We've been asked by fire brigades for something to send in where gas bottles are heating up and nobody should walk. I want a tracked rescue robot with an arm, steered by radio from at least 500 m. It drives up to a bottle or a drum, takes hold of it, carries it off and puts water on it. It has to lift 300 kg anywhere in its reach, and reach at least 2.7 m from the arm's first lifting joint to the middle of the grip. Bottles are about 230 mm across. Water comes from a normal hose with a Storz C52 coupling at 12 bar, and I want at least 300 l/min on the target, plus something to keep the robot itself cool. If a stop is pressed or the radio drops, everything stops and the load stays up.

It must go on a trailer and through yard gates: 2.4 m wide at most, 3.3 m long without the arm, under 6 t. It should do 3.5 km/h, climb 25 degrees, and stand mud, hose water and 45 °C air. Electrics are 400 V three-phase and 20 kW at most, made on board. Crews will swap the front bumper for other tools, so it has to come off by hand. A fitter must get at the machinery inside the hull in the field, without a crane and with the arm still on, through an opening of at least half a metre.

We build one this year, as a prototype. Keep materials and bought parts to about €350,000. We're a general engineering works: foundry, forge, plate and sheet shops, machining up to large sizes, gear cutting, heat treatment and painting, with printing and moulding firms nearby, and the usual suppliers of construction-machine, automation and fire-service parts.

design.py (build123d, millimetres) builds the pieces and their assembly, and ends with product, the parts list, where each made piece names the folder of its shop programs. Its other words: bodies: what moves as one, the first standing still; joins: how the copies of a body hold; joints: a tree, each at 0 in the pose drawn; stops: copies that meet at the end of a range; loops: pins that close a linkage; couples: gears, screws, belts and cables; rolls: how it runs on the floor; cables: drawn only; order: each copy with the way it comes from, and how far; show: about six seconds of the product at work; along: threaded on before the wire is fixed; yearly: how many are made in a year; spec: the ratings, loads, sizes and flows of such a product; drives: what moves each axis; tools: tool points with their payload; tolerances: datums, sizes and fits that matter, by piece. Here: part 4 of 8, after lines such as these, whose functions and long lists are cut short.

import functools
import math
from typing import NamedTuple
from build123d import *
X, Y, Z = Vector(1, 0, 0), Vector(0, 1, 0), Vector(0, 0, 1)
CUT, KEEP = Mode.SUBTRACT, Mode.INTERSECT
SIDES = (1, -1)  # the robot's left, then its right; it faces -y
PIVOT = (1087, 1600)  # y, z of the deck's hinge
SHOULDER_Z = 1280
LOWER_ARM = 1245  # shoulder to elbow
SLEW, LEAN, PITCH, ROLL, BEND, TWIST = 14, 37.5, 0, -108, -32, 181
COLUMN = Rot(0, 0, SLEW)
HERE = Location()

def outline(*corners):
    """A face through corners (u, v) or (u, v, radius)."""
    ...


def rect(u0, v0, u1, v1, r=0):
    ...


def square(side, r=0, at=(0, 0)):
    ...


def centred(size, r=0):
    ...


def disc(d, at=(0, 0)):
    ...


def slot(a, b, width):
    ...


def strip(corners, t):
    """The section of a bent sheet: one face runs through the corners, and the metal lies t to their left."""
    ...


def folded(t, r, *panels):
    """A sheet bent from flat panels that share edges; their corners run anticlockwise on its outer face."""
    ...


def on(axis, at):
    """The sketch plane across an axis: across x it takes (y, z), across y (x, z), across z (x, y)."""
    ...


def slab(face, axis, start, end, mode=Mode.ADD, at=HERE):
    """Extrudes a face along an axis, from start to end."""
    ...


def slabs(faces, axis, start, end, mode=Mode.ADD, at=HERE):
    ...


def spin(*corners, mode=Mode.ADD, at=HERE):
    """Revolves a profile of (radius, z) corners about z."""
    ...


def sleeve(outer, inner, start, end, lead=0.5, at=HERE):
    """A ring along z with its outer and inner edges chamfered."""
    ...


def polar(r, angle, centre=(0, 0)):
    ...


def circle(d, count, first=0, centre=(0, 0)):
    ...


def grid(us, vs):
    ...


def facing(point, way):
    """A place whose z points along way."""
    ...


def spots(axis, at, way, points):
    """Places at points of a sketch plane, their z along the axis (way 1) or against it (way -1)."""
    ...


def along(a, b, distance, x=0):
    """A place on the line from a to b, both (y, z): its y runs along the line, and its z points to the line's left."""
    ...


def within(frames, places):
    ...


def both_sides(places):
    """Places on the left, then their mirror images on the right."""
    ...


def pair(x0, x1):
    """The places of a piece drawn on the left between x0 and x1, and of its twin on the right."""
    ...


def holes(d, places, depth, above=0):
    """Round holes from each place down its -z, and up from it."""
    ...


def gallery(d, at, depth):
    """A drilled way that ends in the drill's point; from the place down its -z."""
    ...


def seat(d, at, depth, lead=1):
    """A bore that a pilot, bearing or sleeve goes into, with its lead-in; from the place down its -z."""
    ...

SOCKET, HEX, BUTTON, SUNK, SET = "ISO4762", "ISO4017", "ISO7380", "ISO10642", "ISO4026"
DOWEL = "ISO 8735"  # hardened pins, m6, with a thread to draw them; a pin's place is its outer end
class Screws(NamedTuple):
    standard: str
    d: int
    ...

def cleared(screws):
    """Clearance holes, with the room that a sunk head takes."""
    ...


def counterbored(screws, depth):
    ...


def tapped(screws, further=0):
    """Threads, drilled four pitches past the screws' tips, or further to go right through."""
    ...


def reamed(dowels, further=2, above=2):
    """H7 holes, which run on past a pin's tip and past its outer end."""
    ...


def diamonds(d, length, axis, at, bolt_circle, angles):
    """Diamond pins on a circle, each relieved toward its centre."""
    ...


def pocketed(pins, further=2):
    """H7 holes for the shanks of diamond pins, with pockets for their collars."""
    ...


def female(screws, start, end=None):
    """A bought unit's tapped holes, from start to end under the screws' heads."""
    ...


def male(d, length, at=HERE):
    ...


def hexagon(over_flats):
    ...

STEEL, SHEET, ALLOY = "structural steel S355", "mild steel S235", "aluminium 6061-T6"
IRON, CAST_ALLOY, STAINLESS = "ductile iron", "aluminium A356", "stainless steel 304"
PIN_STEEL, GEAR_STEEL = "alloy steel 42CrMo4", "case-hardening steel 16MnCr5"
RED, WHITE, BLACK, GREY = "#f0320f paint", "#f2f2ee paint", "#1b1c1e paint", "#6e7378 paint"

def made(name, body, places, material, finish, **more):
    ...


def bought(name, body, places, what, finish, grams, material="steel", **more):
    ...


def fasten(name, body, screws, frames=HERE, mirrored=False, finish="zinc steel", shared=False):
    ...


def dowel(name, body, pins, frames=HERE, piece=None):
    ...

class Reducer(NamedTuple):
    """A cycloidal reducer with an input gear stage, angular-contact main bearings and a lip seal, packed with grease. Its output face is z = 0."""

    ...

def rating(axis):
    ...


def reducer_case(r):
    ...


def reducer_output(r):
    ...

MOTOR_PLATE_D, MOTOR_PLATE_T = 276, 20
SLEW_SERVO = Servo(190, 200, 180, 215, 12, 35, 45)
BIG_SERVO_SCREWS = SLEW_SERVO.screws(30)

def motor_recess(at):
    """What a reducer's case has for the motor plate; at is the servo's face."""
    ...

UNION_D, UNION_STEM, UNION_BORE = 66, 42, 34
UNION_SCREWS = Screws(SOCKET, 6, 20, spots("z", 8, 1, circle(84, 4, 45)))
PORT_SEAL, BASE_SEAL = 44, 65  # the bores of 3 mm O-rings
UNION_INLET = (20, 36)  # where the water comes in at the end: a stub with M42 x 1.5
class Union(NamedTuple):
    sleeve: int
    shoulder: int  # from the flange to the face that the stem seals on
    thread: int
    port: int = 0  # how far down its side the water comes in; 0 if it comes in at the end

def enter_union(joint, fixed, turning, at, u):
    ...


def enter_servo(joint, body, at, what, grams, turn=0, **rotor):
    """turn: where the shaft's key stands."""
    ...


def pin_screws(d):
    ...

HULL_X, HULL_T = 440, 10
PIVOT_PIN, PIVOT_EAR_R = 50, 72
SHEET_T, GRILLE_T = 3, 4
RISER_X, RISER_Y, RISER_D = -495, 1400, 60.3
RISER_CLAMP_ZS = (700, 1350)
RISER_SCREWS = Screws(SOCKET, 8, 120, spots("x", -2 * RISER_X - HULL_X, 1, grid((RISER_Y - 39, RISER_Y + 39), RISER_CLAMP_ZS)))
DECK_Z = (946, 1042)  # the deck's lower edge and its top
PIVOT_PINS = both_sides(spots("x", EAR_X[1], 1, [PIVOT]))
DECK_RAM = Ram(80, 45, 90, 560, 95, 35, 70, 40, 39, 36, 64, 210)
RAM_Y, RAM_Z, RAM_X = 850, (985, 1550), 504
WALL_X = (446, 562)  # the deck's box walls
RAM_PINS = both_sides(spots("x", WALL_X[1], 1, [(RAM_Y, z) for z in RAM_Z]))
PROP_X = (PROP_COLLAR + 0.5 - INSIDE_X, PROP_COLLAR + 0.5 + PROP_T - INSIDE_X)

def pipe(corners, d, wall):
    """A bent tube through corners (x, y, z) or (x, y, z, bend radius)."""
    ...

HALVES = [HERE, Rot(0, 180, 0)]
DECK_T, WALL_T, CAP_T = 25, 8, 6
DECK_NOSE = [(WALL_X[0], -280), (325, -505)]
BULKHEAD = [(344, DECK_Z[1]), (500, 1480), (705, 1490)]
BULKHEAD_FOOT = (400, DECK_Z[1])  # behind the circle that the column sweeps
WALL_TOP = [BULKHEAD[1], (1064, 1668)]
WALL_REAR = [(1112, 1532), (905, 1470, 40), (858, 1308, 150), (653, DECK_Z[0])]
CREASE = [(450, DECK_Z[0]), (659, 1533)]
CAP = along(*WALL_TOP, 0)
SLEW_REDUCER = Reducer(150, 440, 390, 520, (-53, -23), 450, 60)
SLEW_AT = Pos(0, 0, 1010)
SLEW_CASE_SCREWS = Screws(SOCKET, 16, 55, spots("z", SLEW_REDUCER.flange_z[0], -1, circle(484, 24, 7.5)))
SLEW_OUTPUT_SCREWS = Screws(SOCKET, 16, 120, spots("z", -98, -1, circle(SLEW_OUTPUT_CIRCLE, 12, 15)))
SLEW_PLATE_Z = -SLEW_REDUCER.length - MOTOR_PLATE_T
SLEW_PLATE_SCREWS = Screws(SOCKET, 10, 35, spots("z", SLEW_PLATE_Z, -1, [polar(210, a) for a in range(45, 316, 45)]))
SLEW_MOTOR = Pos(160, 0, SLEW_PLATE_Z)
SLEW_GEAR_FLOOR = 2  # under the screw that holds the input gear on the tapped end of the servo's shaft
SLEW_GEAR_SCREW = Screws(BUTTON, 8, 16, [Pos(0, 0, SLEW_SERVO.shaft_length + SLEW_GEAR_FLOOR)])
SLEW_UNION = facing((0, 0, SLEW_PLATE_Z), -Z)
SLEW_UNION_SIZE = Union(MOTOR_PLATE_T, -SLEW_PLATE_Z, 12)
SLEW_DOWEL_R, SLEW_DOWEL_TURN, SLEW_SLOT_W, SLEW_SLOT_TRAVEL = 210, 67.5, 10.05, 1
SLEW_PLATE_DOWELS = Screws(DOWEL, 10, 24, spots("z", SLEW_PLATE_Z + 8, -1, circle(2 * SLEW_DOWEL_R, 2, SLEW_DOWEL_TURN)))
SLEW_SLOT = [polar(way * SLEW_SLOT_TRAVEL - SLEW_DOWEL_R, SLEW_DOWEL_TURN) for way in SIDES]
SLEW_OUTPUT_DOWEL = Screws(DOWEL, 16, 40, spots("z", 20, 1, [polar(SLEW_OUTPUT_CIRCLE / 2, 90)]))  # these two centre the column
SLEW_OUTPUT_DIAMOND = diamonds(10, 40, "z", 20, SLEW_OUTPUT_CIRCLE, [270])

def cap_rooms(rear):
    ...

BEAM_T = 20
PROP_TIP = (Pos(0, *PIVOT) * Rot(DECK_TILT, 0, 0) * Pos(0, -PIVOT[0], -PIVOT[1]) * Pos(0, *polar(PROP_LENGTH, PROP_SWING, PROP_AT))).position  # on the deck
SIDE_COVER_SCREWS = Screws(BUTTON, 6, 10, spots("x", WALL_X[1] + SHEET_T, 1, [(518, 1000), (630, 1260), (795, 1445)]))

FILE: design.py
def make_outer_wall(side):
    x, edge = WALL_X[1], WALL_X[0] + WALL_T + 6.4
    toe = (CREASE[0][0] - (CREASE[1][0] - WALL_TOP[0][0])
        + (CREASE[1][1] - WALL_TOP[0][1]) * (CREASE[1][0] - CREASE[0][0]) / (CREASE[1][1] - CREASE[0][1]), DECK_Z[0])
    with BuildPart() as wall:
        add(folded(WALL_T, 12, [(x, *c[:2]) for c in (CREASE[0], *WALL_REAR[::-1], WALL_TOP[1], CREASE[1])],
            [(edge, *toe), (x, *CREASE[0]), (x, *CREASE[1]), (edge, *WALL_TOP[0])]))
        slab(disc(2 * PIVOT_EAR_R, PIVOT), "x", x - WALL_T, x)
        holes(90.3, PIVOT_PINS[:1], 150)
        holes(DECK_RAM.pin + 0.3, RAM_PINS[1:2], 150)
        tapped(pin_screws(DECK_RAM.pin).on_frame(RAM_PINS[1]))
        tapped(SIDE_COVER_SCREWS)
        slab(slot((660, 1130), (720, 1270), 80), "x", x - WALL_T, x, CUT)  # a hand hole, to paint the wall's inside and to wash it out
        if side < 0:
            mirror(about=Plane.YZ, mode=Mode.REPLACE)
    return wall.part


def make_wall_cap():
    """Shuts a wall from above; y runs up its edge."""
    with BuildPart() as cap:
        slab(outline((WALL_X[0], 0), (WALL_X[0] + 2 * WALL_T, 0), (WALL_X[1], math.dist(WALL_TOP[0], CREASE[1])),
            (WALL_X[1], math.dist(*WALL_TOP) - 8), (WALL_X[0], math.dist(*WALL_TOP) - 8)), "z", 0, CAP_T)
    return cap.part


def make_pivot_hub():
    with BuildPart() as hub:
        sleeve(90, 55, 0, WALL_X[1] - WALL_X[0], 1)
    return hub.part


def make_ram_boss():
    with BuildPart() as boss:
        sleeve(50, DECK_RAM.pin + 0.5, 0, (WALL_X[1] - WALL_X[0] - DECK_RAM.width) / 2 - WALL_T - 1)
    return boss.part


SHELF = along(BULKHEAD[1], BULKHEAD[2], 0)
WATER_D = 60.3
DECK_PIPE = [(-513, 965, 1710), (-500, 640, 1580, 90), (60, 640, 1580, 90), (60, 640, 1420)]

BULKHEAD_FACE = along(BULKHEAD_FOOT, BULKHEAD[1], 250)  # the middle of its cover: y runs up it, z points forward
BULKHEAD_COVER = (500, 320)
BULKHEAD_SCREWS = Screws(BUTTON, 6, 10, spots("z", SHEET_T, 1, grid((-235, -80, 80, 235), (-145, 145))))


def make_bulkhead():
    with BuildPart() as bulkhead:
        slab(strip([BULKHEAD[2], (*BULKHEAD[1], 16), tuple(along(BULKHEAD_FOOT, BULKHEAD[1], 1.4).position)[1:]], CAP_T), "x", -WALL_X[0], WALL_X[0])
        holes(WATER_D + 1.7, [SHELF * Pos(DECK_PIPE[3][0], DECK_PIPE[3][1] - BULKHEAD[1][0], 0)], CAP_T)
        slab(centred((420, 250), 30), "z", -CAP_T, 0, CUT, BULKHEAD_FACE)  # to reach the water hose
        tapped(BULKHEAD_SCREWS.on_frame(BULKHEAD_FACE))
    return bulkhead.part


def make_bulkhead_cover():
    with BuildPart() as cover:
        slab(centred(BULKHEAD_COVER, 8), "z", 0, SHEET_T)
        cleared(BULKHEAD_SCREWS)
    return cover.part


SWITCH_WAY = facing(((DECK_NOSE[0][0] + DECK_NOSE[1][0]) / 2, (DECK_NOSE[0][1] + DECK_NOSE[1][1]) / 2, DECK_Z[0] + 49),
    (DECK_NOSE[0][1] - DECK_NOSE[1][1], DECK_NOSE[1][0] - DECK_NOSE[0][0], 0))  # for a deck switch's lead


def make_deck_nose():
    with BuildPart() as nose:
        (x0, y0), (x1, y1) = DECK_NOSE
        slab(strip([(x0, y0), (x1, y1, 12), (-x1, y1, 12), (-x0, y0)], WALL_T), "z", DECK_Z[0] + 10, DECK_Z[1])
        holes(14, both_sides([SWITCH_WAY]), WALL_T + 1, WALL_T + 1)
    return nose.part


DECK_SWITCHES = [Pos(side * 385, -505, DECK_Z[0] + 10) for side in SIDES]
SWITCH_NOSE = (22, 14)  # M22 x 1.5: it looks through the foot at the sill, 4 from it when the deck is down


def make_deck_foot():
    with BuildPart() as foot:
        slab(rect(-430, -545, 430, -330, 15), "z", DECK_Z[0], DECK_Z[0] + 10)
        slabs(cap_rooms(0), "z", DECK_Z[0], DECK_Z[0] + 10, CUT)
        holes(SWITCH_NOSE[0], DECK_SWITCHES, 10)
    return foot.part


def make_deck_switch():
    with BuildPart() as switch:
        slab(square(46, 6), "z", 0, 62)
        sleeve(SWITCH_NOSE[0], 0, -SWITCH_NOSE[1], 1)
    return switch.part


BUFFER_X, BUFFER_Y, BUFFER_Z = 372, 262, DECK_Z[1] + 44

BUFFER_SCREWS = Screws(SOCKET, 8, 25, spots("y", BUFFER_Y - 10, -1, grid((-36, 36), (BUFFER_Z - 24, BUFFER_Z + 24))))
BUFFERS = [Pos(side * BUFFER_X, 0, 0) for side in SIDES]


def make_buffer_block():
    with BuildPart() as block:
        slab(outline((BUFFER_Y, DECK_Z[1]), (BUFFER_Y + 70, DECK_Z[1]), (BUFFER_Y + 70, DECK_Z[1] + 40), (BUFFER_Y + 28, BUFFER_Z + 38),
            (BUFFER_Y, BUFFER_Z + 38)), "x", -55, 55)
        tapped(BUFFER_SCREWS)
    return block.part


def make_buffer_pad():
    with BuildPart() as pad:
        slab(rect(-52, BUFFER_Z - 38, 52, BUFFER_Z + 38, 6) - disc(18, (0, BUFFER_Z)), "y", BUFFER_Y - 20, BUFFER_Y)
        counterbored(BUFFER_SCREWS, 10)
    return pad.part


def make_deck_pipe():
    with BuildPart() as part:
        pipe(DECK_PIPE, WATER_D, 3)
    return part.part


def make_pipe_stay():
    y, z = DECK_PIPE[2][1:3]
    foot = lambda v: (v, BULKHEAD[1][1] + (v - BULKHEAD[1][0]) * (BULKHEAD[2][1] - BULKHEAD[1][1]) / (BULKHEAD[2][0] - BULKHEAD[1][0]))
    with BuildPart() as stay:
        slab(outline(foot(y - 30), foot(y + 30), (y + 24, z - 10), (y - 24, z - 10)) - disc(WATER_D + 0.3, (y, z)), "x", -4, 4)
    return stay.part


INLET_Y, INLET_Z, JET_VALVE_Z = 1600, 470, (1040, 1140)
RISER = [(RISER_X, INLET_Y, INLET_Z), (RISER_X, RISER_Y, INLET_Z, 120), (RISER_X, RISER_Y, JET_VALVE_Z[0])]
UPPER_RISER = [(RISER_X, RISER_Y, JET_VALVE_Z[1]), (RISER_X, RISER_Y, 1640, 120), (RISER_X, 1350, 1727)]


SADDLE = facing((RISER_X, RISER_Y, 800), -Y)


def make_riser():
    with BuildPart() as part:
        pipe(RISER, RISER_D, 3)
        holes(16.5, [SADDLE * Pos(0, 0, RISER_D / 2)], 6)
    return part.part


def make_upper_riser():
    with BuildPart() as part:
        pipe(UPPER_RISER, RISER_D, 3)
    return part.part


def make_spray_valve():
    """A solenoid valve on a tapping saddle, which feeds the flank sprays; the riser runs along y."""
    with BuildPart() as valve:
        slab(disc(RISER_D + 14), "y", -22, 22)
        sleeve(34, 0, 0, 75, 2)
        slab(disc(30, (0, 55)), "y", 0, 55)
        slab(disc(RISER_D), "y", -22, 22, CUT)
        holes(16.5, [Pos(0, 0, 75)], 75)
    return valve.part


# The inlet valve is bolted to a channel that is welded on the hull, which takes the drag of the supply hose off the riser
INLET_BRACKET_T, INLET_BRACKET_R, INLET_FLANGE, INLET_SLOT = 12, 38, (90, 140, 14), 78
INLET_SCREWS = Screws(SOCKET, 12, 30, spots("z", INLET_FLANGE[2], 1, grid((-28, 28), (-56, 56))))
INLET = facing((RISER_X, INLET_Y, INLET_Z), Y)


def valve_drive(z):
    slab(rect(-12, z - 12, 12, z + 12, 4), "y", -72, -40)
    slab(rect(-40, z - 37, 40, z + 37, 8), "y", -150, -70)


def make_inlet_valve():
    """A motor ball valve with a flange and a Storz C52 coupling; it is pressed on the riser's end at z = 0."""
    with BuildPart() as valve:
        spin((RISER_D / 2, -25), (37, -25), (37, 10), (46, 20), (46, 80), (33, 90), (33, 125), (49, 130), (49, 165), (26, 165), (26, 0),
            (RISER_D / 2, 0))
        slab(centred(INLET_FLANGE, 12) - disc(RISER_D), "z", 0, INLET_FLANGE[2])
        valve_drive(52)
        slabs([rect(-12, way * 30, 12, way * 44) for way in SIDES], "z", 165, 178)
        cleared(INLET_SCREWS)
    return valve.part


def make_inlet_bracket():
    t, tip, front = INLET_BRACKET_T, RISER_X - 52, INLET_Y - 150
    low, high = (INLET_Z + way * (INLET_FLANGE[1] / 2 + INLET_BRACKET_R) for way in (-1, 1))
    with BuildPart() as bracket:
        slab(strip([(front, low), (INLET_Y, low, INLET_BRACKET_R), (INLET_Y, high, INLET_BRACKET_R), (front, high)], t), "x", tip, -HULL_X)
        slab(outline((tip, INLET_Y - 90), (-HULL_X - 40, front), (tip, front)), "z", low, high, CUT)
        slab(slot((RISER_X, INLET_Z), (RISER_X - 100, INLET_Z), INLET_SLOT), "y", INLET_Y - t, INLET_Y, CUT)
        tapped(INLET_SCREWS.on_frame(INLET))
    return bracket.part


def make_jet_valve():
    """Above the sprays' tapping, so that they run with the jet shut. It is pressed on both risers"""
    long, r = JET_VALVE_Z[1] - JET_VALVE_Z[0], RISER_D / 2
    with BuildPart() as valve:
        spin((r, -25), (37, -25), (37, 10), (46, 20), (46, long - 20), (37, long - 10), (37, long + 25), (r, long + 25), (r, long), (26, long), (26, 0),
            (r, 0))
        valve_drive(long / 2)
    return valve.part


BARB, CLAMP_SQUEEZE = 1.25, 1.25  # how far a tail's barbs and a tight clamp press into a hose's wall


def barbs(bore, start, count):
    """The outside of a hose tail, from its collar toward its tip."""
    return [corner for k in range(count) for corner in ((bore / 2, start + 14 * k), (bore / 2 + BARB, start + 14 * k + 0.5))]


def safety_clamp(hose, start, end):
    bore = hose - 2 * CLAMP_SQUEEZE
    sleeve(hose + 14, bore, start, end, 2)
    slabs([rect(way * (hose / 2 + 3), -13, way * (hose / 2 + 20), 13, 4) for way in SIDES], "z", start + 8, end - 8)


def make_hose_clamp(hose):
    """A two-bolt safety clamp, as it sits drawn tight."""
    with BuildPart() as clamp:
        safety_clamp(hose, -30, 30)
    return clamp.part


COUPLING_END = 60
HINGE_HOSE, SLEW_HOSE = (70, 55), (46, 35)  # outside, bore


def make_hose_coupling(hose, bore):
    """Pressed on a pipe's end at z = 0. The hose lies between its barbed tail and a safety clamp, whose claws hook behind the collar."""
    with BuildPart() as coupling:
        spin((WATER_D / 2, -28), (34, -28), (34, 0), (38, 0), (38, 8), (bore / 2, 8), *barbs(bore, 16, 3), (bore / 2 - 0.5, COUPLING_END - 2),
            (bore / 2 - 3, COUPLING_END - 2), (bore / 2 - 3, 4), (WATER_D / 2 - 3, 0), (WATER_D / 2, 0))
        safety_clamp(hose, 10, COUPLING_END)
        slabs([rect(-10, way * (hose / 2 + 1), 10, way * (hose / 2 + 6)) for way in SIDES], "z", 4, 14)
    return coupling.part


def pipe_end(corners, back):
    """The place on a pipe's first straight, that far from its end; z points out of the pipe."""
    end, way = Vector(*corners[0][:3]), (Vector(*corners[0][:3]) - Vector(*corners[1][:3])).normalized()
    return facing(end - way * back, way)


CONDUIT_D, CONDUIT_BORE, LOOP_D = 82, 66, 70
CONDUIT_LINE = [(517, 1696), (1300, 1860)]
CONDUIT = along(*CONDUIT_LINE, 0, RAM_X)
CONDUIT_LENGTH = round(math.dist(*CONDUIT_LINE))
CONDUIT_CLAMPS = [CONDUIT * Pos(0, y, 0) for y in (25, CONDUIT_LENGTH - 25)]
CLAMP_FOOT = 62
CLAMP_SCREWS = Screws(SOCKET, 8, 25, spots("z", 10 - CLAMP_FOOT, 1, [(0, -36), (0, 36)]))


def make_conduit_rail():
    rail = lambda y, z: tuple((CONDUIT * Pos(0, y, z)).position)[1:]
    cap = lambda y: tuple((CAP * Pos(0, y, CAP_T)).position)[1:]
    top, low = -CLAMP_FOOT, -CLAMP_FOOT - 28
    with BuildPart() as part:
        slab(outline(rail(-28, top), rail(-28, low), rail(95, low), cap(150), cap(180), rail(125, low), rail(470, low), cap(520), cap(550),
            rail(500, low), rail(CONDUIT_LENGTH + 28, low), rail(CONDUIT_LENGTH + 28, top)), "x", RAM_X - 10, RAM_X + 10)
        tapped(CLAMP_SCREWS._replace(places=within(CONDUIT_CLAMPS, CLAMP_SCREWS.places)))
    return part.part


def make_conduit_clamp(bore):
    with BuildPart() as clamp:
        slab(disc(bore + 24) + rect(-18, -CLAMP_FOOT, 18, -30) - disc(bore), "y", -22, 22)
        slab(rect(-15, -48, 15, 48, 5), "z", -CLAMP_FOOT, 10 - CLAMP_FOOT)
        cleared(CLAMP_SCREWS)
    return clamp.part


def make_conduit():
    r = CONDUIT_D / 2
    ribs = [corner for y in range(50, CONDUIT_LENGTH - 70, 26) for corner in ((r, y), (r - 5, y + 4), (r - 5, y + 8), (r, y + 12))]
    with BuildPart() as conduit:
        spin((CONDUIT_BORE / 2, 0), (r, 0), *ribs, (r, CONDUIT_LENGTH), (CONDUIT_BORE / 2, CONDUIT_LENGTH), at=facing((0, 0, 0), Y))
    return conduit.part


def make_slew_case():
    with BuildPart() as case:
        reducer_case(SLEW_REDUCER)
        cleared(SLEW_CASE_SCREWS)
        tapped(SLEW_PLATE_SCREWS)
        reamed(SLEW_PLATE_DOWELS)
    return case.part


def make_slew_output():
    with BuildPart() as output:
        reducer_output(SLEW_REDUCER)
        counterbored(SLEW_OUTPUT_SCREWS, 25)
        reamed(SLEW_OUTPUT_DOWEL)
        pocketed(SLEW_OUTPUT_DIAMOND)
    return output.part


def make_slew_plate():
    """Shuts the slew reducer on flange sealant, and carries the servo beside the water union."""
    x = SLEW_MOTOR.position.X
    with BuildPart() as plate:
        slab(disc(SLEW_REDUCER.pilot - 12) + square(SLEW_SERVO.frame + 6, 20, (x, 0)), "z", SLEW_PLATE_Z, SLEW_PLATE_Z + MOTOR_PLATE_T)
        seat(SLEW_SERVO.spigot, SLEW_MOTOR * Rot(180, 0, 0), 5)
        holes(64, [SLEW_MOTOR], 0, MOTOR_PLATE_T)
        seat(UNION_D, SLEW_UNION, MOTOR_PLATE_T)
        cleared(SLEW_PLATE_SCREWS)
        reamed(SLEW_PLATE_DOWELS, above=MOTOR_PLATE_T)
        slab(slot(*SLEW_SLOT, SLEW_SLOT_W), "z", SLEW_PLATE_Z, SLEW_PLATE_Z + MOTOR_PLATE_T, CUT)
        tapped(BIG_SERVO_SCREWS.on_frame(SLEW_MOTOR))
        tapped(UNION_SCREWS.on_frame(SLEW_UNION))
    return plate.part


# The elbow under the slew union is the water's lowest point. Its valve opens when the pressure is off, and deck pipe, column and arm run dry
ELBOW_DROP, ELBOW_TAIL, DRAIN_END = 70, 90, 145
SLEW_TAIL = facing((0, 0, ELBOW_DROP), -Y)


def make_drain_elbow():
    start, end, floor = UNION_INLET[0] + 2, UNION_INLET[1], ELBOW_DROP + 30
    with BuildPart() as elbow:
        slab(hexagon(50), "z", start, end + 8)
        spin((0, end), (23, end), (23, floor, 6), (0, floor))
        spin((0, 0), (20, 0), (20, 36), (26, 38), (26, ELBOW_TAIL), (0, ELBOW_TAIL), at=SLEW_TAIL)
        slab(hexagon(27), "z", floor, floor + 26)  # the drain valve
        sleeve(12, 0, floor, DRAIN_END)
        holes(UNION_STEM, [Pos(0, 0, end)], end - start)
        holes(UNION_BORE, [Pos(0, 0, end)], 0, ELBOW_DROP + UNION_BORE / 2 - end)
        holes(31, [SLEW_TAIL], 0, ELBOW_TAIL)
        holes(8, [Pos(0, 0, DRAIN_END)], DRAIN_END - ELBOW_DROP)
    return elbow.part


def flat_twin(at, t):
    """A flat piece's place on the left, and its twin's, turned over on the right."""
    return [at, at * Pos(0, 0, t) * Rot(0, 180, 0)]


RAMS = [Plane((side * RAM_X, RAM_Y, RAM_Z[0]), x_dir=Z, z_dir=Y).location for side in SIDES]
RAM_OUT = RAM_Z[1] - RAM_Z[0] - DECK_RAM.closed
DECK_CYLINDER = "hydraulic cylinder 80/45 x 90 with stop tube and stroke sensor, 560 closed, eye ends for 35 mm pins, 210 bar"
SLEW_GEAR = f"hollow cycloidal reducer 520:1 with input gear: {rating('slew')}"
made("Deck plate", "deck", HERE, STEEL, RED)
made("Slew ring", "deck", HERE, STEEL, RED)
made("Inner wall", "deck", pair(WALL_X[0], WALL_X[0] + WALL_T), STEEL, RED)
made("Deck beam", "deck", pair(WALL_X[0] - BEAM_T, WALL_X[0]), STEEL, RED)
made("Outer wall left", "deck", HERE, STEEL, RED)
made("Outer wall right", "deck", HERE, STEEL, RED)
made("Deck side cover", "deck", pair(WALL_X[1], WALL_X[1] + SHEET_T), SHEET, RED)
made("Wall cap", "deck", flat_twin(CAP, CAP_T), STEEL, RED)
made("Pivot hub", "deck", both_sides(spots("x", WALL_X[0], 1, [PIVOT])), STEEL, RED)
made("Ram boss", "deck", both_sides([facing((WALL_X[0] + WALL_T, RAM_Y, RAM_Z[1]), X), facing((WALL_X[1] - WALL_T, RAM_Y, RAM_Z[1]), -X)]), STEEL,
    RED)
made("Bulkhead", "deck", HERE, STEEL, RED)
made("Bulkhead cover", "deck", BULKHEAD_FACE, SHEET, RED)
fasten("Red hatch screw", "deck", BULKHEAD_SCREWS, BULKHEAD_FACE, finish=RED)
fasten("Red hatch screw", "deck", SIDE_COVER_SCREWS, mirrored=True, finish=RED)
made("Prop seat", "deck", HERE, STEEL, RED)
made("Prop cheek", "deck", within([Pos(sum(PROP_X) / 2, 0, PROP_TIP.Z + 35)], HALVES), STEEL, RED)
made("Deck nose", "deck", HERE, STEEL, RED)
made("Deck foot", "deck", HERE, STEEL, RED)
made("Buffer block", "deck", BUFFERS, STEEL, BLACK)
made("Deck pipe", "deck", HERE, STAINLESS, WHITE)
made("Pipe stay", "deck", [Pos(x, 0, 0) for x in (-250, -70)], STAINLESS, WHITE)
made("Conduit rail", "deck", HERE, SHEET, BLACK)
made("Buffer pad", "deck", BUFFERS, "phenolic laminate", "#c9a578 plastic")
fasten("Buffer screw", "deck", BUFFER_SCREWS, BUFFERS, finish="blackened steel", shared=True)
bought("Deck switch", "deck", DECK_SWITCHES, "inductive safety switch 24 V, 8 mm range, M22 x 1.5 nose", "black plastic", 180, "PBT-GF30",
    threads=male(*SWITCH_NOSE))
bought("Pivot bush", "deck", both_sides(spots("x", WALL_X[0], 1, [PIVOT]) + spots("x", WALL_X[1], -1, [PIVOT])),
    "wrapped composite bush 50 x 55 x 40", "bronze", 125)
made("Pivot pin", "hull", PIVOT_PINS, PIN_STEEL, "steel")
fasten("Pivot pin screw", "hull", pin_screws(PIVOT_PIN), PIVOT_PINS, shared=True)
bought("Ram barrel", ["left ram", "right ram"], RAMS, DECK_CYLINDER, WHITE, 15500)
bought("Ram rod", ["left rod", "right rod"], [at * Pos(RAM_OUT, 0, 0) for at in RAMS], DECK_CYLINDER, "chrome", 8600)
made("Ram pin", ["hull", "deck"] * 2, RAM_PINS, PIN_STEEL, RED)
fasten("Ram pin screw", ["hull", "deck"] * 2, pin_screws(DECK_RAM.pin), RAM_PINS, finish=RED)
made("Riser", "hull", HERE, STAINLESS, WHITE)
made("Upper riser", "hull", HERE, STAINLESS, WHITE)
bought("Jet valve", "hull", Pos(RISER_X, RISER_Y, JET_VALVE_Z[0]) * Rot(0, 0, 180),
    "motor ball valve DN50, spring return, 16 bar, 24 V 20 W, with press ends; shut, it drains its outlet", "aluminium", 3600, "aluminium")
made("Inlet bracket", "hull", HERE, STEEL, WHITE)
fasten("Inlet screw", "hull", INLET_SCREWS, INLET, shared=True)
bought("Spray valve", "hull", SADDLE, "solenoid valve DN15 for water, 16 bar, 24 V 10 W, on a tapping saddle clamp for 60.3 mm", "stainless steel",
    900, STAINLESS)
bought("Riser clamp", "hull", within([Plane((RISER_X, RISER_Y, z), x_dir=X, z_dir=Y).location for z in RISER_CLAMP_ZS], HALVES),
    "half of a pipe clamp DIN 3015, 60.3 mm", WHITE, 170, "PP")
fasten("Riser screw", "hull", RISER_SCREWS._replace(places=both_sides(RISER_SCREWS.places)[4:]))
bought("Inlet valve", "hull", INLET, "motor ball valve DN50, spring return, 16 bar, 24 V 20 W, with press end, flange and Storz C52 coupling", "aluminium",
    4500, "aluminium")
COUPLING = "hose coupling, 16 bar: press end for 60.3 tube, barbed tail {1} with collar, and two-bolt safety clamp for a hose of {0}"
bought("Hinge coupling", ["hull", "deck"], [pipe_end(UPPER_RISER[::-1], 0), pipe_end(DECK_PIPE, 0)], COUPLING.format(*HINGE_HOSE), WHITE, 1400, STAINLESS)
bought("Slew coupling", "deck", pipe_end(DECK_PIPE[::-1], 0), COUPLING.format(*SLEW_HOSE), WHITE, 1000, STAINLESS)
bought("Conduit", "deck", CONDUIT, "corrugated conduit NW70, polyamide", "black plastic", 700, "PA6")
bought("Deck conduit clamp", "deck", CONDUIT_CLAMPS, "conduit clamp NW70", "black plastic", 250, "PA6-GF30")
fasten("Deck clamp screw", "deck", CLAMP_SCREWS, CONDUIT_CLAMPS, finish="blackened steel", shared=True)
bought("Slew reducer case", "deck", SLEW_AT, SLEW_GEAR, BLACK, 58000, threads=female(SLEW_PLATE_SCREWS, MOTOR_PLATE_T))
bought("Slew reducer output", "column", SLEW_AT * COLUMN, SLEW_GEAR, "steel", 85000)
bought("Slew input gear", "slew rotor", SLEW_AT * SLEW_MOTOR, SLEW_GEAR, "steel", 600)
fasten("Slew case screw", "deck", SLEW_CASE_SCREWS, SLEW_AT, shared=True)
fasten("Slew output screw", "column", SLEW_OUTPUT_SCREWS, SLEW_AT * COLUMN)
made("Slew plate", "deck", SLEW_AT, ALLOY, "aluminium")
fasten("Slew plate screw", "deck", SLEW_PLATE_SCREWS, SLEW_AT, shared=True)
dowel("Plate dowel", "deck", SLEW_PLATE_DOWELS, SLEW_AT)
dowel("Slew output dowel", "column", SLEW_OUTPUT_DOWEL, SLEW_AT * COLUMN)
dowel("Slew output diamond", "column", SLEW_OUTPUT_DIAMOND, SLEW_AT * COLUMN, "Diamond pin")
enter_servo("Slew", "deck", SLEW_AT * SLEW_MOTOR, "3 kW, 14.3 Nm, 2000 rpm", 19000, threads=female(SLEW_GEAR_SCREW, SLEW_GEAR_FLOOR))
fasten("Slew gear screw", "slew rotor", SLEW_GEAR_SCREW, SLEW_AT * SLEW_MOTOR, shared=True)
fasten("Servo screw", "deck", BIG_SERVO_SCREWS, SLEW_AT * SLEW_MOTOR, shared=True)
enter_union("Slew", "deck", "column", SLEW_AT * SLEW_UNION, SLEW_UNION_SIZE)
bought("Drain elbow", "deck", SLEW_AT * SLEW_UNION,
    "hose elbow DN32, 16 bar, with swivel nut M42 x 1.5, O-ring, crimp ferrule, and an automatic drain valve that is open below 0.4 bar", "stainless steel",
    950, STAINLESS, threads=female(Screws(SET, UNION_STEM, 0, [Rot(180, 0, 0)]), UNION_INLET[0] + 2, UNION_INLET[1]))

# ======================================================================================================================
# Column: a steel casting, whose drum holds the shoulder reducer's carrier on the left of the arm
# ======================================================================================================================
BASE_R, BASE_Z = 345, (1046, 1068)
DRUM_R, DRUM_X, DRUM_EDGE = 228, (34, 215), 25
WEB_X, WEB_LANDS, WEB_BORE, FOOT_R = (153, 180), (180, 170), 80, 192  # the lands are the radii of its machined faces
LIFTING_EYE = Pos(-25, 300, BASE_Z[1])
# z, x of its left face, half its length, corner radius
SKIRT = [(BASE_Z[1] - 2, 292, 300, 205), (1086, 256, 268, 135), (1125, 232, 245, 68), (1190, 220, 234, 36),
    (SHOULDER_Z, DRUM_X[1], DRUM_R, DRUM_EDGE)]
POST_X, POST_Z, POST_R = (-364, -304), 1118, 85
POST_MIDDLE, POST_HALF = sum(POST_X) / 2, 135
PLUG_D, PLUG_LENGTH, PLUG_DEPTH = 36, 14, 21  # M36 x 1.5, which shuts a drilled way
GALLERY_D, GALLERY_Z = 32, 1093  # the water's way from the slew axis to the post; in steel and iron it is lined with epoxy
BASE_PORT, BASE_PORT_D = facing((-72, 0, BASE_Z[1]), (-64, 0, 38)), 30
SHOULDER_REDUCER = Reducer(150, 380, 340, 416, (-145, -123), MOTOR_PLATE_D, 30)
SHOULDER_AT = facing((WEB_X[0], 0, 0), X)  # in the lower arm's frame
ON_SHOULDER = Pos(0, 0, SHOULDER_Z) * SHOULDER_AT  # in the column's
DRUM_CIRCLE = 304
DRUM_SCREWS = Screws(SOCKET, 16, 55, spots("z", WEB_X[1] - WEB_X[0], 1, circle(DRUM_CIRCLE, 20, 9)))
LID_D, LID_T = 250, 15
LID_SCREWS = Screws(SOCKET, 8, 30, spots("z", WEB_X[1] - WEB_X[0] + LID_T, 1, circle(220, 6, 30)))
ENCODER_Z = WEB_X[1] - WEB_X[0] + LID_T
ENCODER_SCREWS = Screws(SOCKET, 6, 20, spots("z", ENCODER_Z + 8, 1, grid((-44, 44), (-44, 44))))
DRUM_DOWEL = Screws(DOWEL, 12, 30, spots("z", 15, 1, [polar(DRUM_CIRCLE / 2, 0)]))  # these two centre the shoulder
DRUM_DIAMOND = diamonds(10, 40, "z", 20, DRUM_CIRCLE, [180])
LID_DOWELS = Screws(DOWEL, 8, 20, spots("z", ENCODER_Z - 5, 1, circle(220, 2, 60)))  # with the spigot, they centre the brake on its shaft
COLUMN_DOWELS = [*(pins.on_frame(SLEW_AT) for pins in (SLEW_OUTPUT_DOWEL, SLEW_OUTPUT_DIAMOND)),
    *(pins.on_frame(ON_SHOULDER) for pins in (DRUM_DOWEL, DRUM_DIAMOND, LID_DOWELS))]
BRAKE_SPIGOT = (50, 4)
GREASER, GREASE_PORT, GREASE_WAY = Pos(-84, 0, ENCODER_Z), Pos(-35, 82, ENCODER_Z), 7
SEAL_FLANGE = (-112, -32, 74, 20)  # from x to x, half its width, thick
SEAL_SCREWS = Screws(HEX, 10, 35, spots("z", BASE_Z[1] + SEAL_FLANGE[3], 1, grid((-98, -46), (-60, 60))))  # round the column's water port
POST_SCREWS_DOWN = Screws(SOCKET, 12, 90, spots("z", POST_Z + 21, 1, [(POST_MIDDLE, way * 108) for way in SIDES]))
STOP_ARM_SCREWS = Screws(SOCKET, 16, 45, spots("z", BASE_Z[1] + 25, 1, [(-25, -320), (-25, -255)]))
STRUT_SCREWS = Screws(SOCKET, 10, 25, spots("x", DRUM_X[0] - 10, -1, [(240, 1092), (218, 1135)]))
CAP_SCREWS = Screws(SOCKET, 6, 20, spots("x", POST_X[0] - 8, -1, [(-30, 1165), (30, 1165)]))
SHOULDER_UNION = Plane((POST_X[0], 0, SHOULDER_Z), x_dir=Y, z_dir=-X).location


def drum_section(z, left, half, r):
    return on("z", z) * outline((DRUM_X[0], -half), (left, -half, r), (left, half, r), (DRUM_X[0], half))


def tapered(face, z0, z1, draft):
    """A pad with draft, which stands on a face."""
    add(Solid.extrude_taper(on("z", z0) * face, Z * (z1 - z0), draft))


def column_body():
    """The column as the pattern gives it, without its cored rooms."""
    spin((0, SLEW_AT.position.Z), (FOOT_R, SLEW_AT.position.Z), (200, BASE_Z[0] - 4), (204, BASE_Z[0]), (BASE_R, BASE_Z[0]),
        (BASE_R - 1, BASE_Z[1], 8), (0, BASE_Z[1]))
    add(Solid.make_loft([drum_section(*row).outer_wire() for row in SKIRT]))
    add(Solid.revolve(on("z", SHOULDER_Z) * outline((DRUM_X[0], 0), (DRUM_X[1], 0), (DRUM_X[1], DRUM_R, DRUM_EDGE), (DRUM_X[0], DRUM_R)), 180,
        Axis((0, 0, SHOULDER_Z), X)))
    tapered(rect(POST_X[0] - 12, -POST_HALF - 6, -250, POST_HALF + 6, 40), *BASE_Z, 2)


def column_rooms(stock):
    web = WEB_X[1] - WEB_X[0]
    spin((0, -125), (198, -125), (198, -4, 6), (WEB_LANDS[0], -4), (WEB_LANDS[0], -stock), (WEB_BORE / 2, -stock), (WEB_BORE / 2, web + stock),
        (WEB_LANDS[1], web + stock), (WEB_LANDS[1], web + 4),
         (183, web + 4, 4), (186, 160), (0, 160), mode=CUT, at=ON_SHOULDER)


def make_column():
    with BuildPart() as column:
        column_body()
        column_rooms(0)
        tapped(LID_SCREWS.on_frame(ON_SHOULDER))
        cleared(DRUM_SCREWS.on_frame(ON_SHOULDER))
        for screws in (SLEW_OUTPUT_SCREWS.on_frame(SLEW_AT), POST_SCREWS_DOWN, SEAL_SCREWS, STOP_ARM_SCREWS):
            tapped(screws)
        for dowels in COLUMN_DOWELS:
            reamed(dowels)
        holes(GREASE_WAY, [ON_SHOULDER * GREASE_PORT], ENCODER_Z)
        tapped(STRUT_SCREWS)
        holes(12, [LIFTING_EYE], 30)
        holes(UNION_STEM, [SLEW_AT * Rot(180, 0, 0)], 36)
        holes(BASE_PORT_D, [BASE_PORT], 72, 30)
    return column.part


def make_shoulder_case():
    with BuildPart() as case:
        reducer_case(SHOULDER_REDUCER)
        tapped(FOOT_SCREWS.seen_from(SHOULDER_AT))
        motor_recess(SHOULDER_SEAT)
    return case.part


def motor_seat(reducer):
    return Pos(0, 0, -reducer.length - MOTOR_PLATE_T)


SHOULDER_SEAT = motor_seat(SHOULDER_REDUCER) * Rot(0, 0, -55)  # the servo's sockets look toward the hatch in the arm's back


def make_output(reducer, screws):
    with BuildPart() as output:
        reducer_output(reducer)
        tapped(screws)
        if reducer is SHOULDER_REDUCER:
            reamed(DRUM_DOWEL)
            pocketed(DRUM_DIAMOND)
            holes(GREASE_WAY, [GREASE_PORT], ENCODER_Z + 30)
    return output.part


def make_drum_lid():
    with BuildPart() as lid:
        sleeve(LID_D, 32, ENCODER_Z - LID_T, ENCODER_Z, 1)
        seat(BRAKE_SPIGOT[0], Pos(0, 0, ENCODER_Z), BRAKE_SPIGOT[1] + 1)
        cleared(LID_SCREWS)
        reamed(LID_DOWELS, above=LID_T)
        tapped(ENCODER_SCREWS)
        holes(8, [GREASER], LID_T)
        holes(10, [GREASE_PORT], LID_T)
    return lid.part


def make_greaser():
    with BuildPart() as box:
        slab(centred((44, 56), 5), "z", 0, 62)
        sleeve(8, 0, -12, 1)
    return box.part


def make_grease_banjo():
    with BuildPart() as banjo:
        sleeve(10, 0, -10, 1)
        sleeve(20, 0, 0, 16, 3)
        slab(hexagon(14), "z", 16, 22)
        slab(disc(10, (0, 8)), "x", -22, 0)
        holes(5, [Pos(0, 0, 10)], 20)
    return banjo.part


def make_encoder_base():
    with BuildPart() as base:
        slab(square(108, 10), "z", ENCODER_Z, ENCODER_Z + 8)
        sleeve(96, 0, ENCODER_Z + 4, ENCODER_Z + 85, 2)
        sleeve(BRAKE_SPIGOT[0] - 0.03, 0, ENCODER_Z - BRAKE_SPIGOT[1], ENCODER_Z + 1)
        holes(SHOULDER_REDUCER.bore - 0.8, [Pos(0, 0, ENCODER_Z)], BRAKE_SPIGOT[1], 60)
        cleared(ENCODER_SCREWS)
    return base.part


def make_encoder():
    with BuildPart() as encoder:
        sleeve(86, 0, ENCODER_Z + 85, ENCODER_Z + 160, 5)
    return encoder.part


def make_port_seal(inner):
    with BuildPart() as seal:
        add(Solid.make_torus(inner / 2 + 1.5, 1.5, Plane((0, 0, -1.2))))
    return seal.part


FOOT_PORTS = [facing((BASE_PORT.position.X, 0, BASE_Z[1]), -Z), Pos(POST_MIDDLE, 0, POST_Z)]
FOOT_PLUG = facing((POST_X[0] - 6, 0, GALLERY_Z), -X)

def make_post_foot():
    """Carries the post, and leads the water to it under the arm."""
    x0, x1, wide, thick = SEAL_FLANGE
    heel = [(POST_X[0] - 6, POST_HALF, 30), (POST_X[1] + 14, POST_HALF, 30), (POST_X[1] + 14, 44, 20)]
    with BuildPart() as foot:
        for half, top in ((heel + [(x1, 44, 20)], POST_Z), (heel + [(x0, 44, 12), (x0, wide, 10), (x1, wide, 10)], BASE_Z[1] + thick)):
            slab(outline(*half, *((x, -y, r) for x, y, r in half[::-1])), "z", BASE_Z[1], top)
        cleared(SEAL_SCREWS)
        gallery(GALLERY_D, FOOT_PLUG, BASE_PORT.position.X - FOOT_PLUG.position.X + 12)
        holes(PLUG_D, [FOOT_PLUG], PLUG_DEPTH)
        for port in FOOT_PORTS:
            gallery(GALLERY_D - 1, port, abs(port.position.Z - GALLERY_Z))
        holes(BASE_SEAL + 6, FOOT_PORTS[:1], 2.4)
        holes(PORT_SEAL + 6, FOOT_PORTS[1:], 2.4)
        cleared(POST_SCREWS_DOWN)
    return foot.part


def make_water_post():
    half = [(128, POST_Z), (128, POST_Z + 26), (POST_R, POST_Z + 70, 110), (POST_R, SHOULDER_Z + POST_R, POST_R)]
    with BuildPart() as post:
        slab(outline(*half, *((-c[0], *c[1:]) for c in half[::-1])), "x", *POST_X)
        seat(UNION_D, SHOULDER_UNION, 60)
        holes(GALLERY_D, [Pos(POST_MIDDLE, 0, SHOULDER_Z)], SHOULDER_Z - POST_Z)
        counterbored(POST_SCREWS_DOWN, 60)
        tapped(UNION_SCREWS.on_frame(SHOULDER_UNION))
        tapped(CAP_SCREWS)
    return post.part


def make_post_cap():
    ring = lambda out, grow, foot: (on("x", POST_X[0] - out) * slot((0, foot), (0, SHOULDER_Z), 128 + 2 * grow)).outer_wire()
    with BuildPart() as cap:
        add(Solid.make_loft([ring(0, 0, 1195), ring(22, -2, 1203), ring(44, -9, 1225), ring(56, -24, 1250)]))
        holes(106, [SHOULDER_UNION], 0, 24)
        counterbored(CAP_SCREWS, 60)
    return cap.part


def make_stop_arm():
    with BuildPart() as arm:
        slab(outline((-225, BASE_Z[1]), (-470, BASE_Z[1]), (-470, BASE_Z[1] + 55, 5), (-350, BASE_Z[1] + 55, 5), (-342, BASE_Z[1] + 25),
            (-225, BASE_Z[1] + 25)), "x", -50, 0)
        cleared(STOP_ARM_SCREWS)
    return arm.part


STRUT_CLAMP = Plane((DRUM_X[0] + CLAMP_FOOT, 290, 1555), x_dir=-Z, z_dir=X).location


def make_strut():
    with BuildPart() as strut:
        slab(outline((300, 1072, 5), (300, 1440, 60), (342, 1520, 10), (342, 1580, 10), (238, 1580, 10), (238, 1520, 60), (250, 1440, 60),
            (250, 1190, 30), (200, 1150, 10), (200, 1072, 5)), "x", DRUM_X[0] - 10, DRUM_X[0])
        cleared(STRUT_SCREWS)
        tapped(CLAMP_SCREWS.on_frame(STRUT_CLAMP))
    return strut.part


SHOULDER_GEAR = f"cycloidal reducer 750:1 with planetary stage and input gear: {rating('shoulder')}"
SHOULDER_UNION_SIZE = Union(56, 64, 12, 30)  # its stem ends flush with the floor of the arm's duct
SAFETY_BRAKE = "second shoulder brake 24 V 30 W, 40 Nm, with clamping hub and absolute encoder"
SHOULDER_MOTOR = SHOULDER_AT * SHOULDER_SEAT
made("Column", "column", COLUMN, "cast steel", WHITE)
bought("Shoulder reducer output", "column", COLUMN * ON_SHOULDER, SHOULDER_GEAR, "steel", 70000, threads=female(DRUM_SCREWS, WEB_X[1] - WEB_X[0]))
fasten("Drum screw", "column", DRUM_SCREWS, COLUMN * ON_SHOULDER, finish="#d9dad6 paint")
made("Drum lid", "column", COLUMN * ON_SHOULDER, ALLOY, WHITE)
fasten("Lid screw", "column", LID_SCREWS, COLUMN * ON_SHOULDER)
dowel("Drum dowel", "column", DRUM_DOWEL, COLUMN * ON_SHOULDER)
dowel("Drum diamond", "column", DRUM_DIAMOND, COLUMN * ON_SHOULDER, "Diamond pin")
dowel("Lid dowel", "column", LID_DOWELS, COLUMN * ON_SHOULDER)
bought("Greaser", "column", COLUMN * ON_SHOULDER * GREASER, "spring-loaded grease dispenser 60 cm3, M8 stud", WHITE, 250, "aluminium", threads=male(8, 12))
bought("Grease banjo", "column", COLUMN * ON_SHOULDER * GREASE_PORT, "banjo union M10 for a 10 mm hose", "zinc steel", 45, threads=male(10, 10))
bought("Safety brake", "column", COLUMN * ON_SHOULDER, SAFETY_BRAKE, WHITE, 3600)
bought("Shoulder encoder", "column", COLUMN * ON_SHOULDER, SAFETY_BRAKE, "black plastic", 700, "aluminium")
fasten("Brake screw", "column", ENCODER_SCREWS, COLUMN * ON_SHOULDER, shared=True)
made("Post foot", "column", COLUMN, ALLOY, WHITE)
made("Water post", "column", COLUMN, ALLOY, WHITE)
fasten("Post screw", "column", POST_SCREWS_DOWN, COLUMN)
fasten("Seal screw", "column", SEAL_SCREWS, COLUMN)
enter_union("Shoulder", "column", "lower arm", COLUMN * SHOULDER_UNION, SHOULDER_UNION_SIZE)
made("Post cap", "column", COLUMN, "PA12", "black plastic")
fasten("Cap screw", "column", CAP_SCREWS, COLUMN, finish="blackened steel")
made("Stop arm", "column", COLUMN, STEEL, BLACK)
fasten("Stop arm screw", "column", STOP_ARM_SCREWS, COLUMN, finish="blackened steel")
made("Strut", "column", COLUMN, STEEL, BLACK)
fasten("Strut screw", "column", STRUT_SCREWS, COLUMN, finish="blackened steel")
bought("Strut conduit clamp", "column", COLUMN * STRUT_CLAMP, "conduit clamp NW56", "black plastic", 250, "PA6-GF30")
fasten("Strut clamp screw", "column", CLAMP_SCREWS._replace(length=20), COLUMN * STRUT_CLAMP, shared=True)

# ======================================================================================================================
# Lower arm: a welded box, cranked to the right so that the forearm comes back over the slew axis. z runs along it.
# ======================================================================================================================
ARM_T, ARM_Y, ARM_CHAMFER = 8, 150, 42
INNER_Y = ARM_Y - ARM_T
FOOT_X = (-17, WEB_X[0] + SHOULDER_REDUCER.flange_z[0])  # the flange ring
HEAD_X, HEAD_R, HEAD_Z = (-426, -276, -241), 165, 1070  # right face, ring to plate, left face
ARM_RIGHT = [(-300, 0), (-300, 120), (HEAD_X[0], 560), (HEAD_X[0], HEAD_Z)]  # its outer face: x, z
ARM_LEFT = [(FOOT_X[0] - ARM_T, 145), (FOOT_X[0] - ARM_T, 215), (HEAD_X[2] - ARM_T, 895), (HEAD_X[2] - ARM_T, HEAD_Z)]  # its inner face
FOOT_SCREWS = Screws(SOCKET, 12, 40, spots("x", FOOT_X[0], -1, [polar(193, a) for a in range(150, 391, 15)]))
PANEL = [(-92, 585, 10), (92, 585, 10), (92, 840, 10), (14, 1050, 10), (-92, 1050, 10)]
PANEL_SCREWS = Screws(BUTTON, 6, 10, spots("x", HEAD_X[0] - SHEET_T, -1, [(-78, 600), (78, 600), (-78, 815), (78, 815), (-78, 1035), (0, 1035)]))


def on_crank(line, distance, way):
    """A place on the slanted part of a side plate: y across the arm, z out of the plate."""
    a, b = (Vector(x, 0, z) for x, z in line[1:3])
    up = (b - a).normalized()
    return Plane(a + up * distance, x_dir=up, z_dir=Y.cross(up) * way).location


GLAND_AT = on_crank(ARM_LEFT, 170, 1) * Pos(0, 0, ARM_T)
GLAND_SCREWS = Screws(SOCKET, 8, 16, spots("z", 8, 1, grid((-58, 58), (-58, 58))))
BLOCK_X, BLOCK_W, BLOCK_REACH = (-482, -520), 88, 275  # the water block's outer face, and its hub's
BLOCK = Pos(0, 0, LOWER_ARM) * Rot(19.5, 0, 0)  # its -z points to the block's foot
BLOCK_SCREWS = Screws(SOCKET, 8, 55, within([BLOCK], spots("x", BLOCK_X[0] + 9, -1, grid((-29, 29), (-BLOCK_REACH - 18, 42 - BLOCK_REACH)))))
BLOCK_PORT = facing((HEAD_X[0], 0, 12 - BLOCK_REACH), X)
ELBOW_UNION = BLOCK * Plane((HEAD_X[0], 0, 0), x_dir=Y, z_dir=X).location
SWIVEL_BEARING = (60, 95, 26)  # in the water block's hub: it carries the swivel arm, so that the union only seals
SWIVEL_SEAT = (SWIVEL_BEARING[1] - 0.02, SWIVEL_BEARING[1] - 10)  # N7, and the relief for the inner ring
BLOCK_MOUTH = facing((BLOCK_X[1], 0, 0), -X)
ELBOW_UNION_SIZE = Union(60, HEAD_X[0] - BLOCK_X[1] - SWIVEL_BEARING[2], 14, 28)
ELBOW_REDUCER = Reducer(120, 290, 250, 326, (-46, -16), 280, 30)
ELBOW_AT = facing((HEAD_X[2] - 5, 0, 0), -X)  # in the elbow's frame
ON_HEAD = Pos(0, 0, LOWER_ARM) * ELBOW_AT  # in the lower arm's
HEAD_SCREWS = Screws(SOCKET, 16, 55, spots("z", HEAD_X[2] - 5 - HEAD_X[1], 1, circle(196, 12, 15)))
HEAD_SLOPE = Pos(HEAD_X[0], 0, HEAD_Z + 48) * Rot(0, -82, 0)  # the right face leans in toward the top
HEAD_TOOLING = [(-14, -115), (-14, 115)]  # two holes that hold the ring while its slope is milled
HEAD_HOLE, CABLE_WAY = Pos(-350, 0, HEAD_Z + 50), 70  # the cables' way out of the box
# The shoulder's union opens into a flat stainless duct inside the right wall, which takes the water up past the servo to the hose
DUCT_X = ARM_RIGHT[0][0] + ARM_T
DUCT_W, DUCT_DEEP, DUCT_WALL, DUCT_HEAD, DUCT_Z = 44, 23, 6, 60, (60, 92, 115)  # z: where its head begins, its channel ends, and its top
DUCT_SKIN, DUCT_BOSS = 4, 60  # its back and its front; the back's boss goes through the wall, so that no water touches the arm's steel
DUCT_PORT = Pos(DUCT_X + (DUCT_SKIN + DUCT_HEAD) / 2, 0, DUCT_Z[2])
HEAD_ELBOW = Plane((BLOCK * BLOCK_PORT * Pos(0, 0, ARM_T)).position, x_dir=Y, z_dir=X).location
HEAD_NIPPLE = 44
FOOT_HATCH, FOOT_WINDOW = facing((-215, ARM_Y, 105), Y), (110, 150)  # to the hose's nut and the servo's plugs
FOOT_HATCH_SCREWS = Screws(BUTTON, 6, 10, spots("z", SHEET_T, 1, grid((-63, 63), (-70, 70))))
FOOT_DRAIN = facing((-160, *polar(ARM_Y, 270 - LEAN)), (0, *polar(1, 270 - LEAN)))


def make_foot_ring():
    with BuildPart() as ring:
        slab(disc(SHOULDER_REDUCER.flange), "x", *FOOT_X)
        seat(SHOULDER_REDUCER.pilot, facing((FOOT_X[1], 0, 0), X), FOOT_X[1] - FOOT_X[0])
        cleared(FOOT_SCREWS)
    return ring.part


def make_foot_shell():
    with BuildPart() as shell:
        slab((disc(2 * ARM_Y) - disc(2 * INNER_Y)) & rect(-200, -200, 200, 0), "x", ARM_RIGHT[0][0], FOOT_X[0])
        holes(9, [FOOT_DRAIN], ARM_T + 2)
    return shell.part


def make_foot_duct():
    """Welded tight on its back and tried at 24 bar, before the two are welded into the arm with 309L wire."""
    half, (neck, end, top), rear = DUCT_W / 2, DUCT_Z, DUCT_X + DUCT_SKIN
    front = rear + DUCT_DEEP + DUCT_SKIN
    with BuildPart() as duct:
        slab(outline((rear, -half - DUCT_WALL), (front, -half - DUCT_WALL), (front, neck, 12), (DUCT_X + DUCT_HEAD, neck), (DUCT_X + DUCT_HEAD, top),
            (rear, top)), "y", -half - DUCT_WALL, half + DUCT_WALL)
        slab(rect(-half, -half, half, end, 12), "x", rear, rear + DUCT_DEEP, CUT)
        holes(UNION_STEM, [DUCT_PORT], 18)
        gallery(UNION_BORE, DUCT_PORT, 39)
    return duct.part


def make_duct_back():
    half = DUCT_BOSS / 2 + 6
    with BuildPart() as plate:
        slab(rect(-half, -half, half, DUCT_Z[2], 8), "x", DUCT_X, DUCT_X + DUCT_SKIN)
        slab(disc(DUCT_BOSS), "x", ARM_RIGHT[0][0], DUCT_X)
        holes(UNION_STEM, spots("x", ARM_RIGHT[0][0], -1, [(0, 0)]), ARM_T + DUCT_SKIN)
    return plate.part


def make_hose_nipple():
    """A hose's nut screws on its cone."""
    with BuildPart() as nipple:
        spin((16, -14), (UNION_STEM / 2, -14), (UNION_STEM / 2, 0), (22.5, 0), (22.5, 34), (18, 34), (16, 28))
        slab(hexagon(50) - disc(40), "z", 0, 12)
    return nipple.part


def make_head_elbow():
    """Its lock nut holds it with its nipple toward -y. The nipple is short enough to swing past the arm's back as it is screwed in."""
    with BuildPart() as elbow:
        spin((0, -ARM_T), (PLUG_D / 2, -ARM_T), (PLUG_D / 2, 0), (22, 0), (22, 56, 10), (0, 56))
        slab(hexagon(46), "z", 0, 9)
        sleeve(42, 0, 0, HEAD_NIPPLE, 1, facing((0, 0, 32), -Y))
        holes(29, [Pos(0, 0, 46)], 46 + ARM_T)
        holes(30, [facing((0, 0, 32), Y)], HEAD_NIPPLE)
    return elbow.part


def make_foot_hatch():
    with BuildPart() as cover:
        slab(centred((FOOT_WINDOW[0] + 32, FOOT_WINDOW[1] + 24), 8), "z", 0, SHEET_T)
        cleared(FOOT_HATCH_SCREWS)
    return cover.part


def make_arm_face(side):
    """The box's front (side -1) or back, with the upper chamfer bent on it."""
    _, (x1, z1), (x2, z2), (_, z3) = ARM_LEFT
    fold, lip = x2 - ARM_CHAMFER + ARM_T * math.tan(math.pi / 8), ARM_T * math.sqrt(0.5)
    face = [*ARM_RIGHT[::-1], (FOOT_X[0], 0), (FOOT_X[0], z1 - 12), (x1, z1), (x2 - ARM_CHAMFER - 4, z2 - 8), (fold, z2 + 2), (fold, z3)]
    brim = (x2 + lip, ARM_CHAMFER - INNER_Y - lip)
    with BuildPart() as part:
        add(folded(ARM_T, 12, [(x, -ARM_Y, z) for x, z in face], [(fold, -ARM_Y, z3), (fold, -ARM_Y, z2 + 2), (*brim, z2 + 2), (*brim, z3)]))
        if side > 0:
            mirror(about=Plane.XZ, mode=Mode.REPLACE)
            slab(centred(FOOT_WINDOW, 35), "z", -ARM_T, 0, CUT, FOOT_HATCH)
            tapped(FOOT_HATCH_SCREWS.on_frame(FOOT_HATCH))
    return part.part


GUSSET = [Vector(ARM_LEFT[1][0], -INNER_Y, ARM_LEFT[1][1]), Vector(ARM_LEFT[2][0], ARM_CHAMFER - INNER_Y, ARM_LEFT[2][1]),
    Vector(ARM_LEFT[2][0] - ARM_CHAMFER, -INNER_Y, ARM_LEFT[2][1])]
GUSSET_PLANE = Plane(GUSSET[0], x_dir=GUSSET[1] - GUSSET[0], z_dir=(GUSSET[1] - GUSSET[0]).cross(GUSSET[2] - GUSSET[0]))


def over(v):
    """The mirror image from the arm's front to its back."""
    return Vector(v.X, -v.Y, v.Z)


GUSSETS = [GUSSET_PLANE.location,
    Plane(over(GUSSET_PLANE.from_local_coords((0, 0, ARM_T))), x_dir=over(GUSSET_PLANE.x_dir), z_dir=-over(GUSSET_PLANE.z_dir)).location]


def make_arm_gusset():
    """The chamfer along the crank, which runs out toward the foot."""
    _, b, c = (GUSSET_PLANE.to_local_coords(p) for p in GUSSET)
    with BuildPart() as gusset:
        slab(outline((60, 0.1), (b.X - 6, 0.1), (c.X - 6, c.Y - 1.2), (60, 60 * c.Y / c.X - 0.3)), "z", 0, ARM_T)
    return gusset.part


def make_arm_right():
    line = [(ARM_RIGHT[0][0], -INNER_Y), (*ARM_RIGHT[1], 12), (*ARM_RIGHT[2], 20), ARM_RIGHT[3]]
    with BuildPart() as plate:
        slab(strip(line[::-1], ARM_T), "y", -INNER_Y, INNER_Y)
        slab(rect(-INNER_Y, 0, INNER_Y, HEAD_Z) + disc(2 * INNER_Y), "x", -500, 0, KEEP)
        slab(rect(-62, 620, 62, 880, 20), "x", HEAD_X[0], HEAD_X[0] + ARM_T, CUT)
        # vents for the shoulder's servo
        slabs([slot((u, v - 13), (u, v + 13), 9) for u in range(110, 251, 22) for v in (-58, 0, 58)], "z", -ARM_T, 0, CUT, on_crank(ARM_RIGHT, 0, -1))
        holes(DUCT_BOSS + 0.5, spots("x", ARM_RIGHT[0][0], -1, [(0, 0)]), ARM_T)
        holes(PLUG_D, [HEAD_ELBOW], ARM_T)
        tapped(PANEL_SCREWS)
        tapped(BLOCK_SCREWS)
    return plate.part
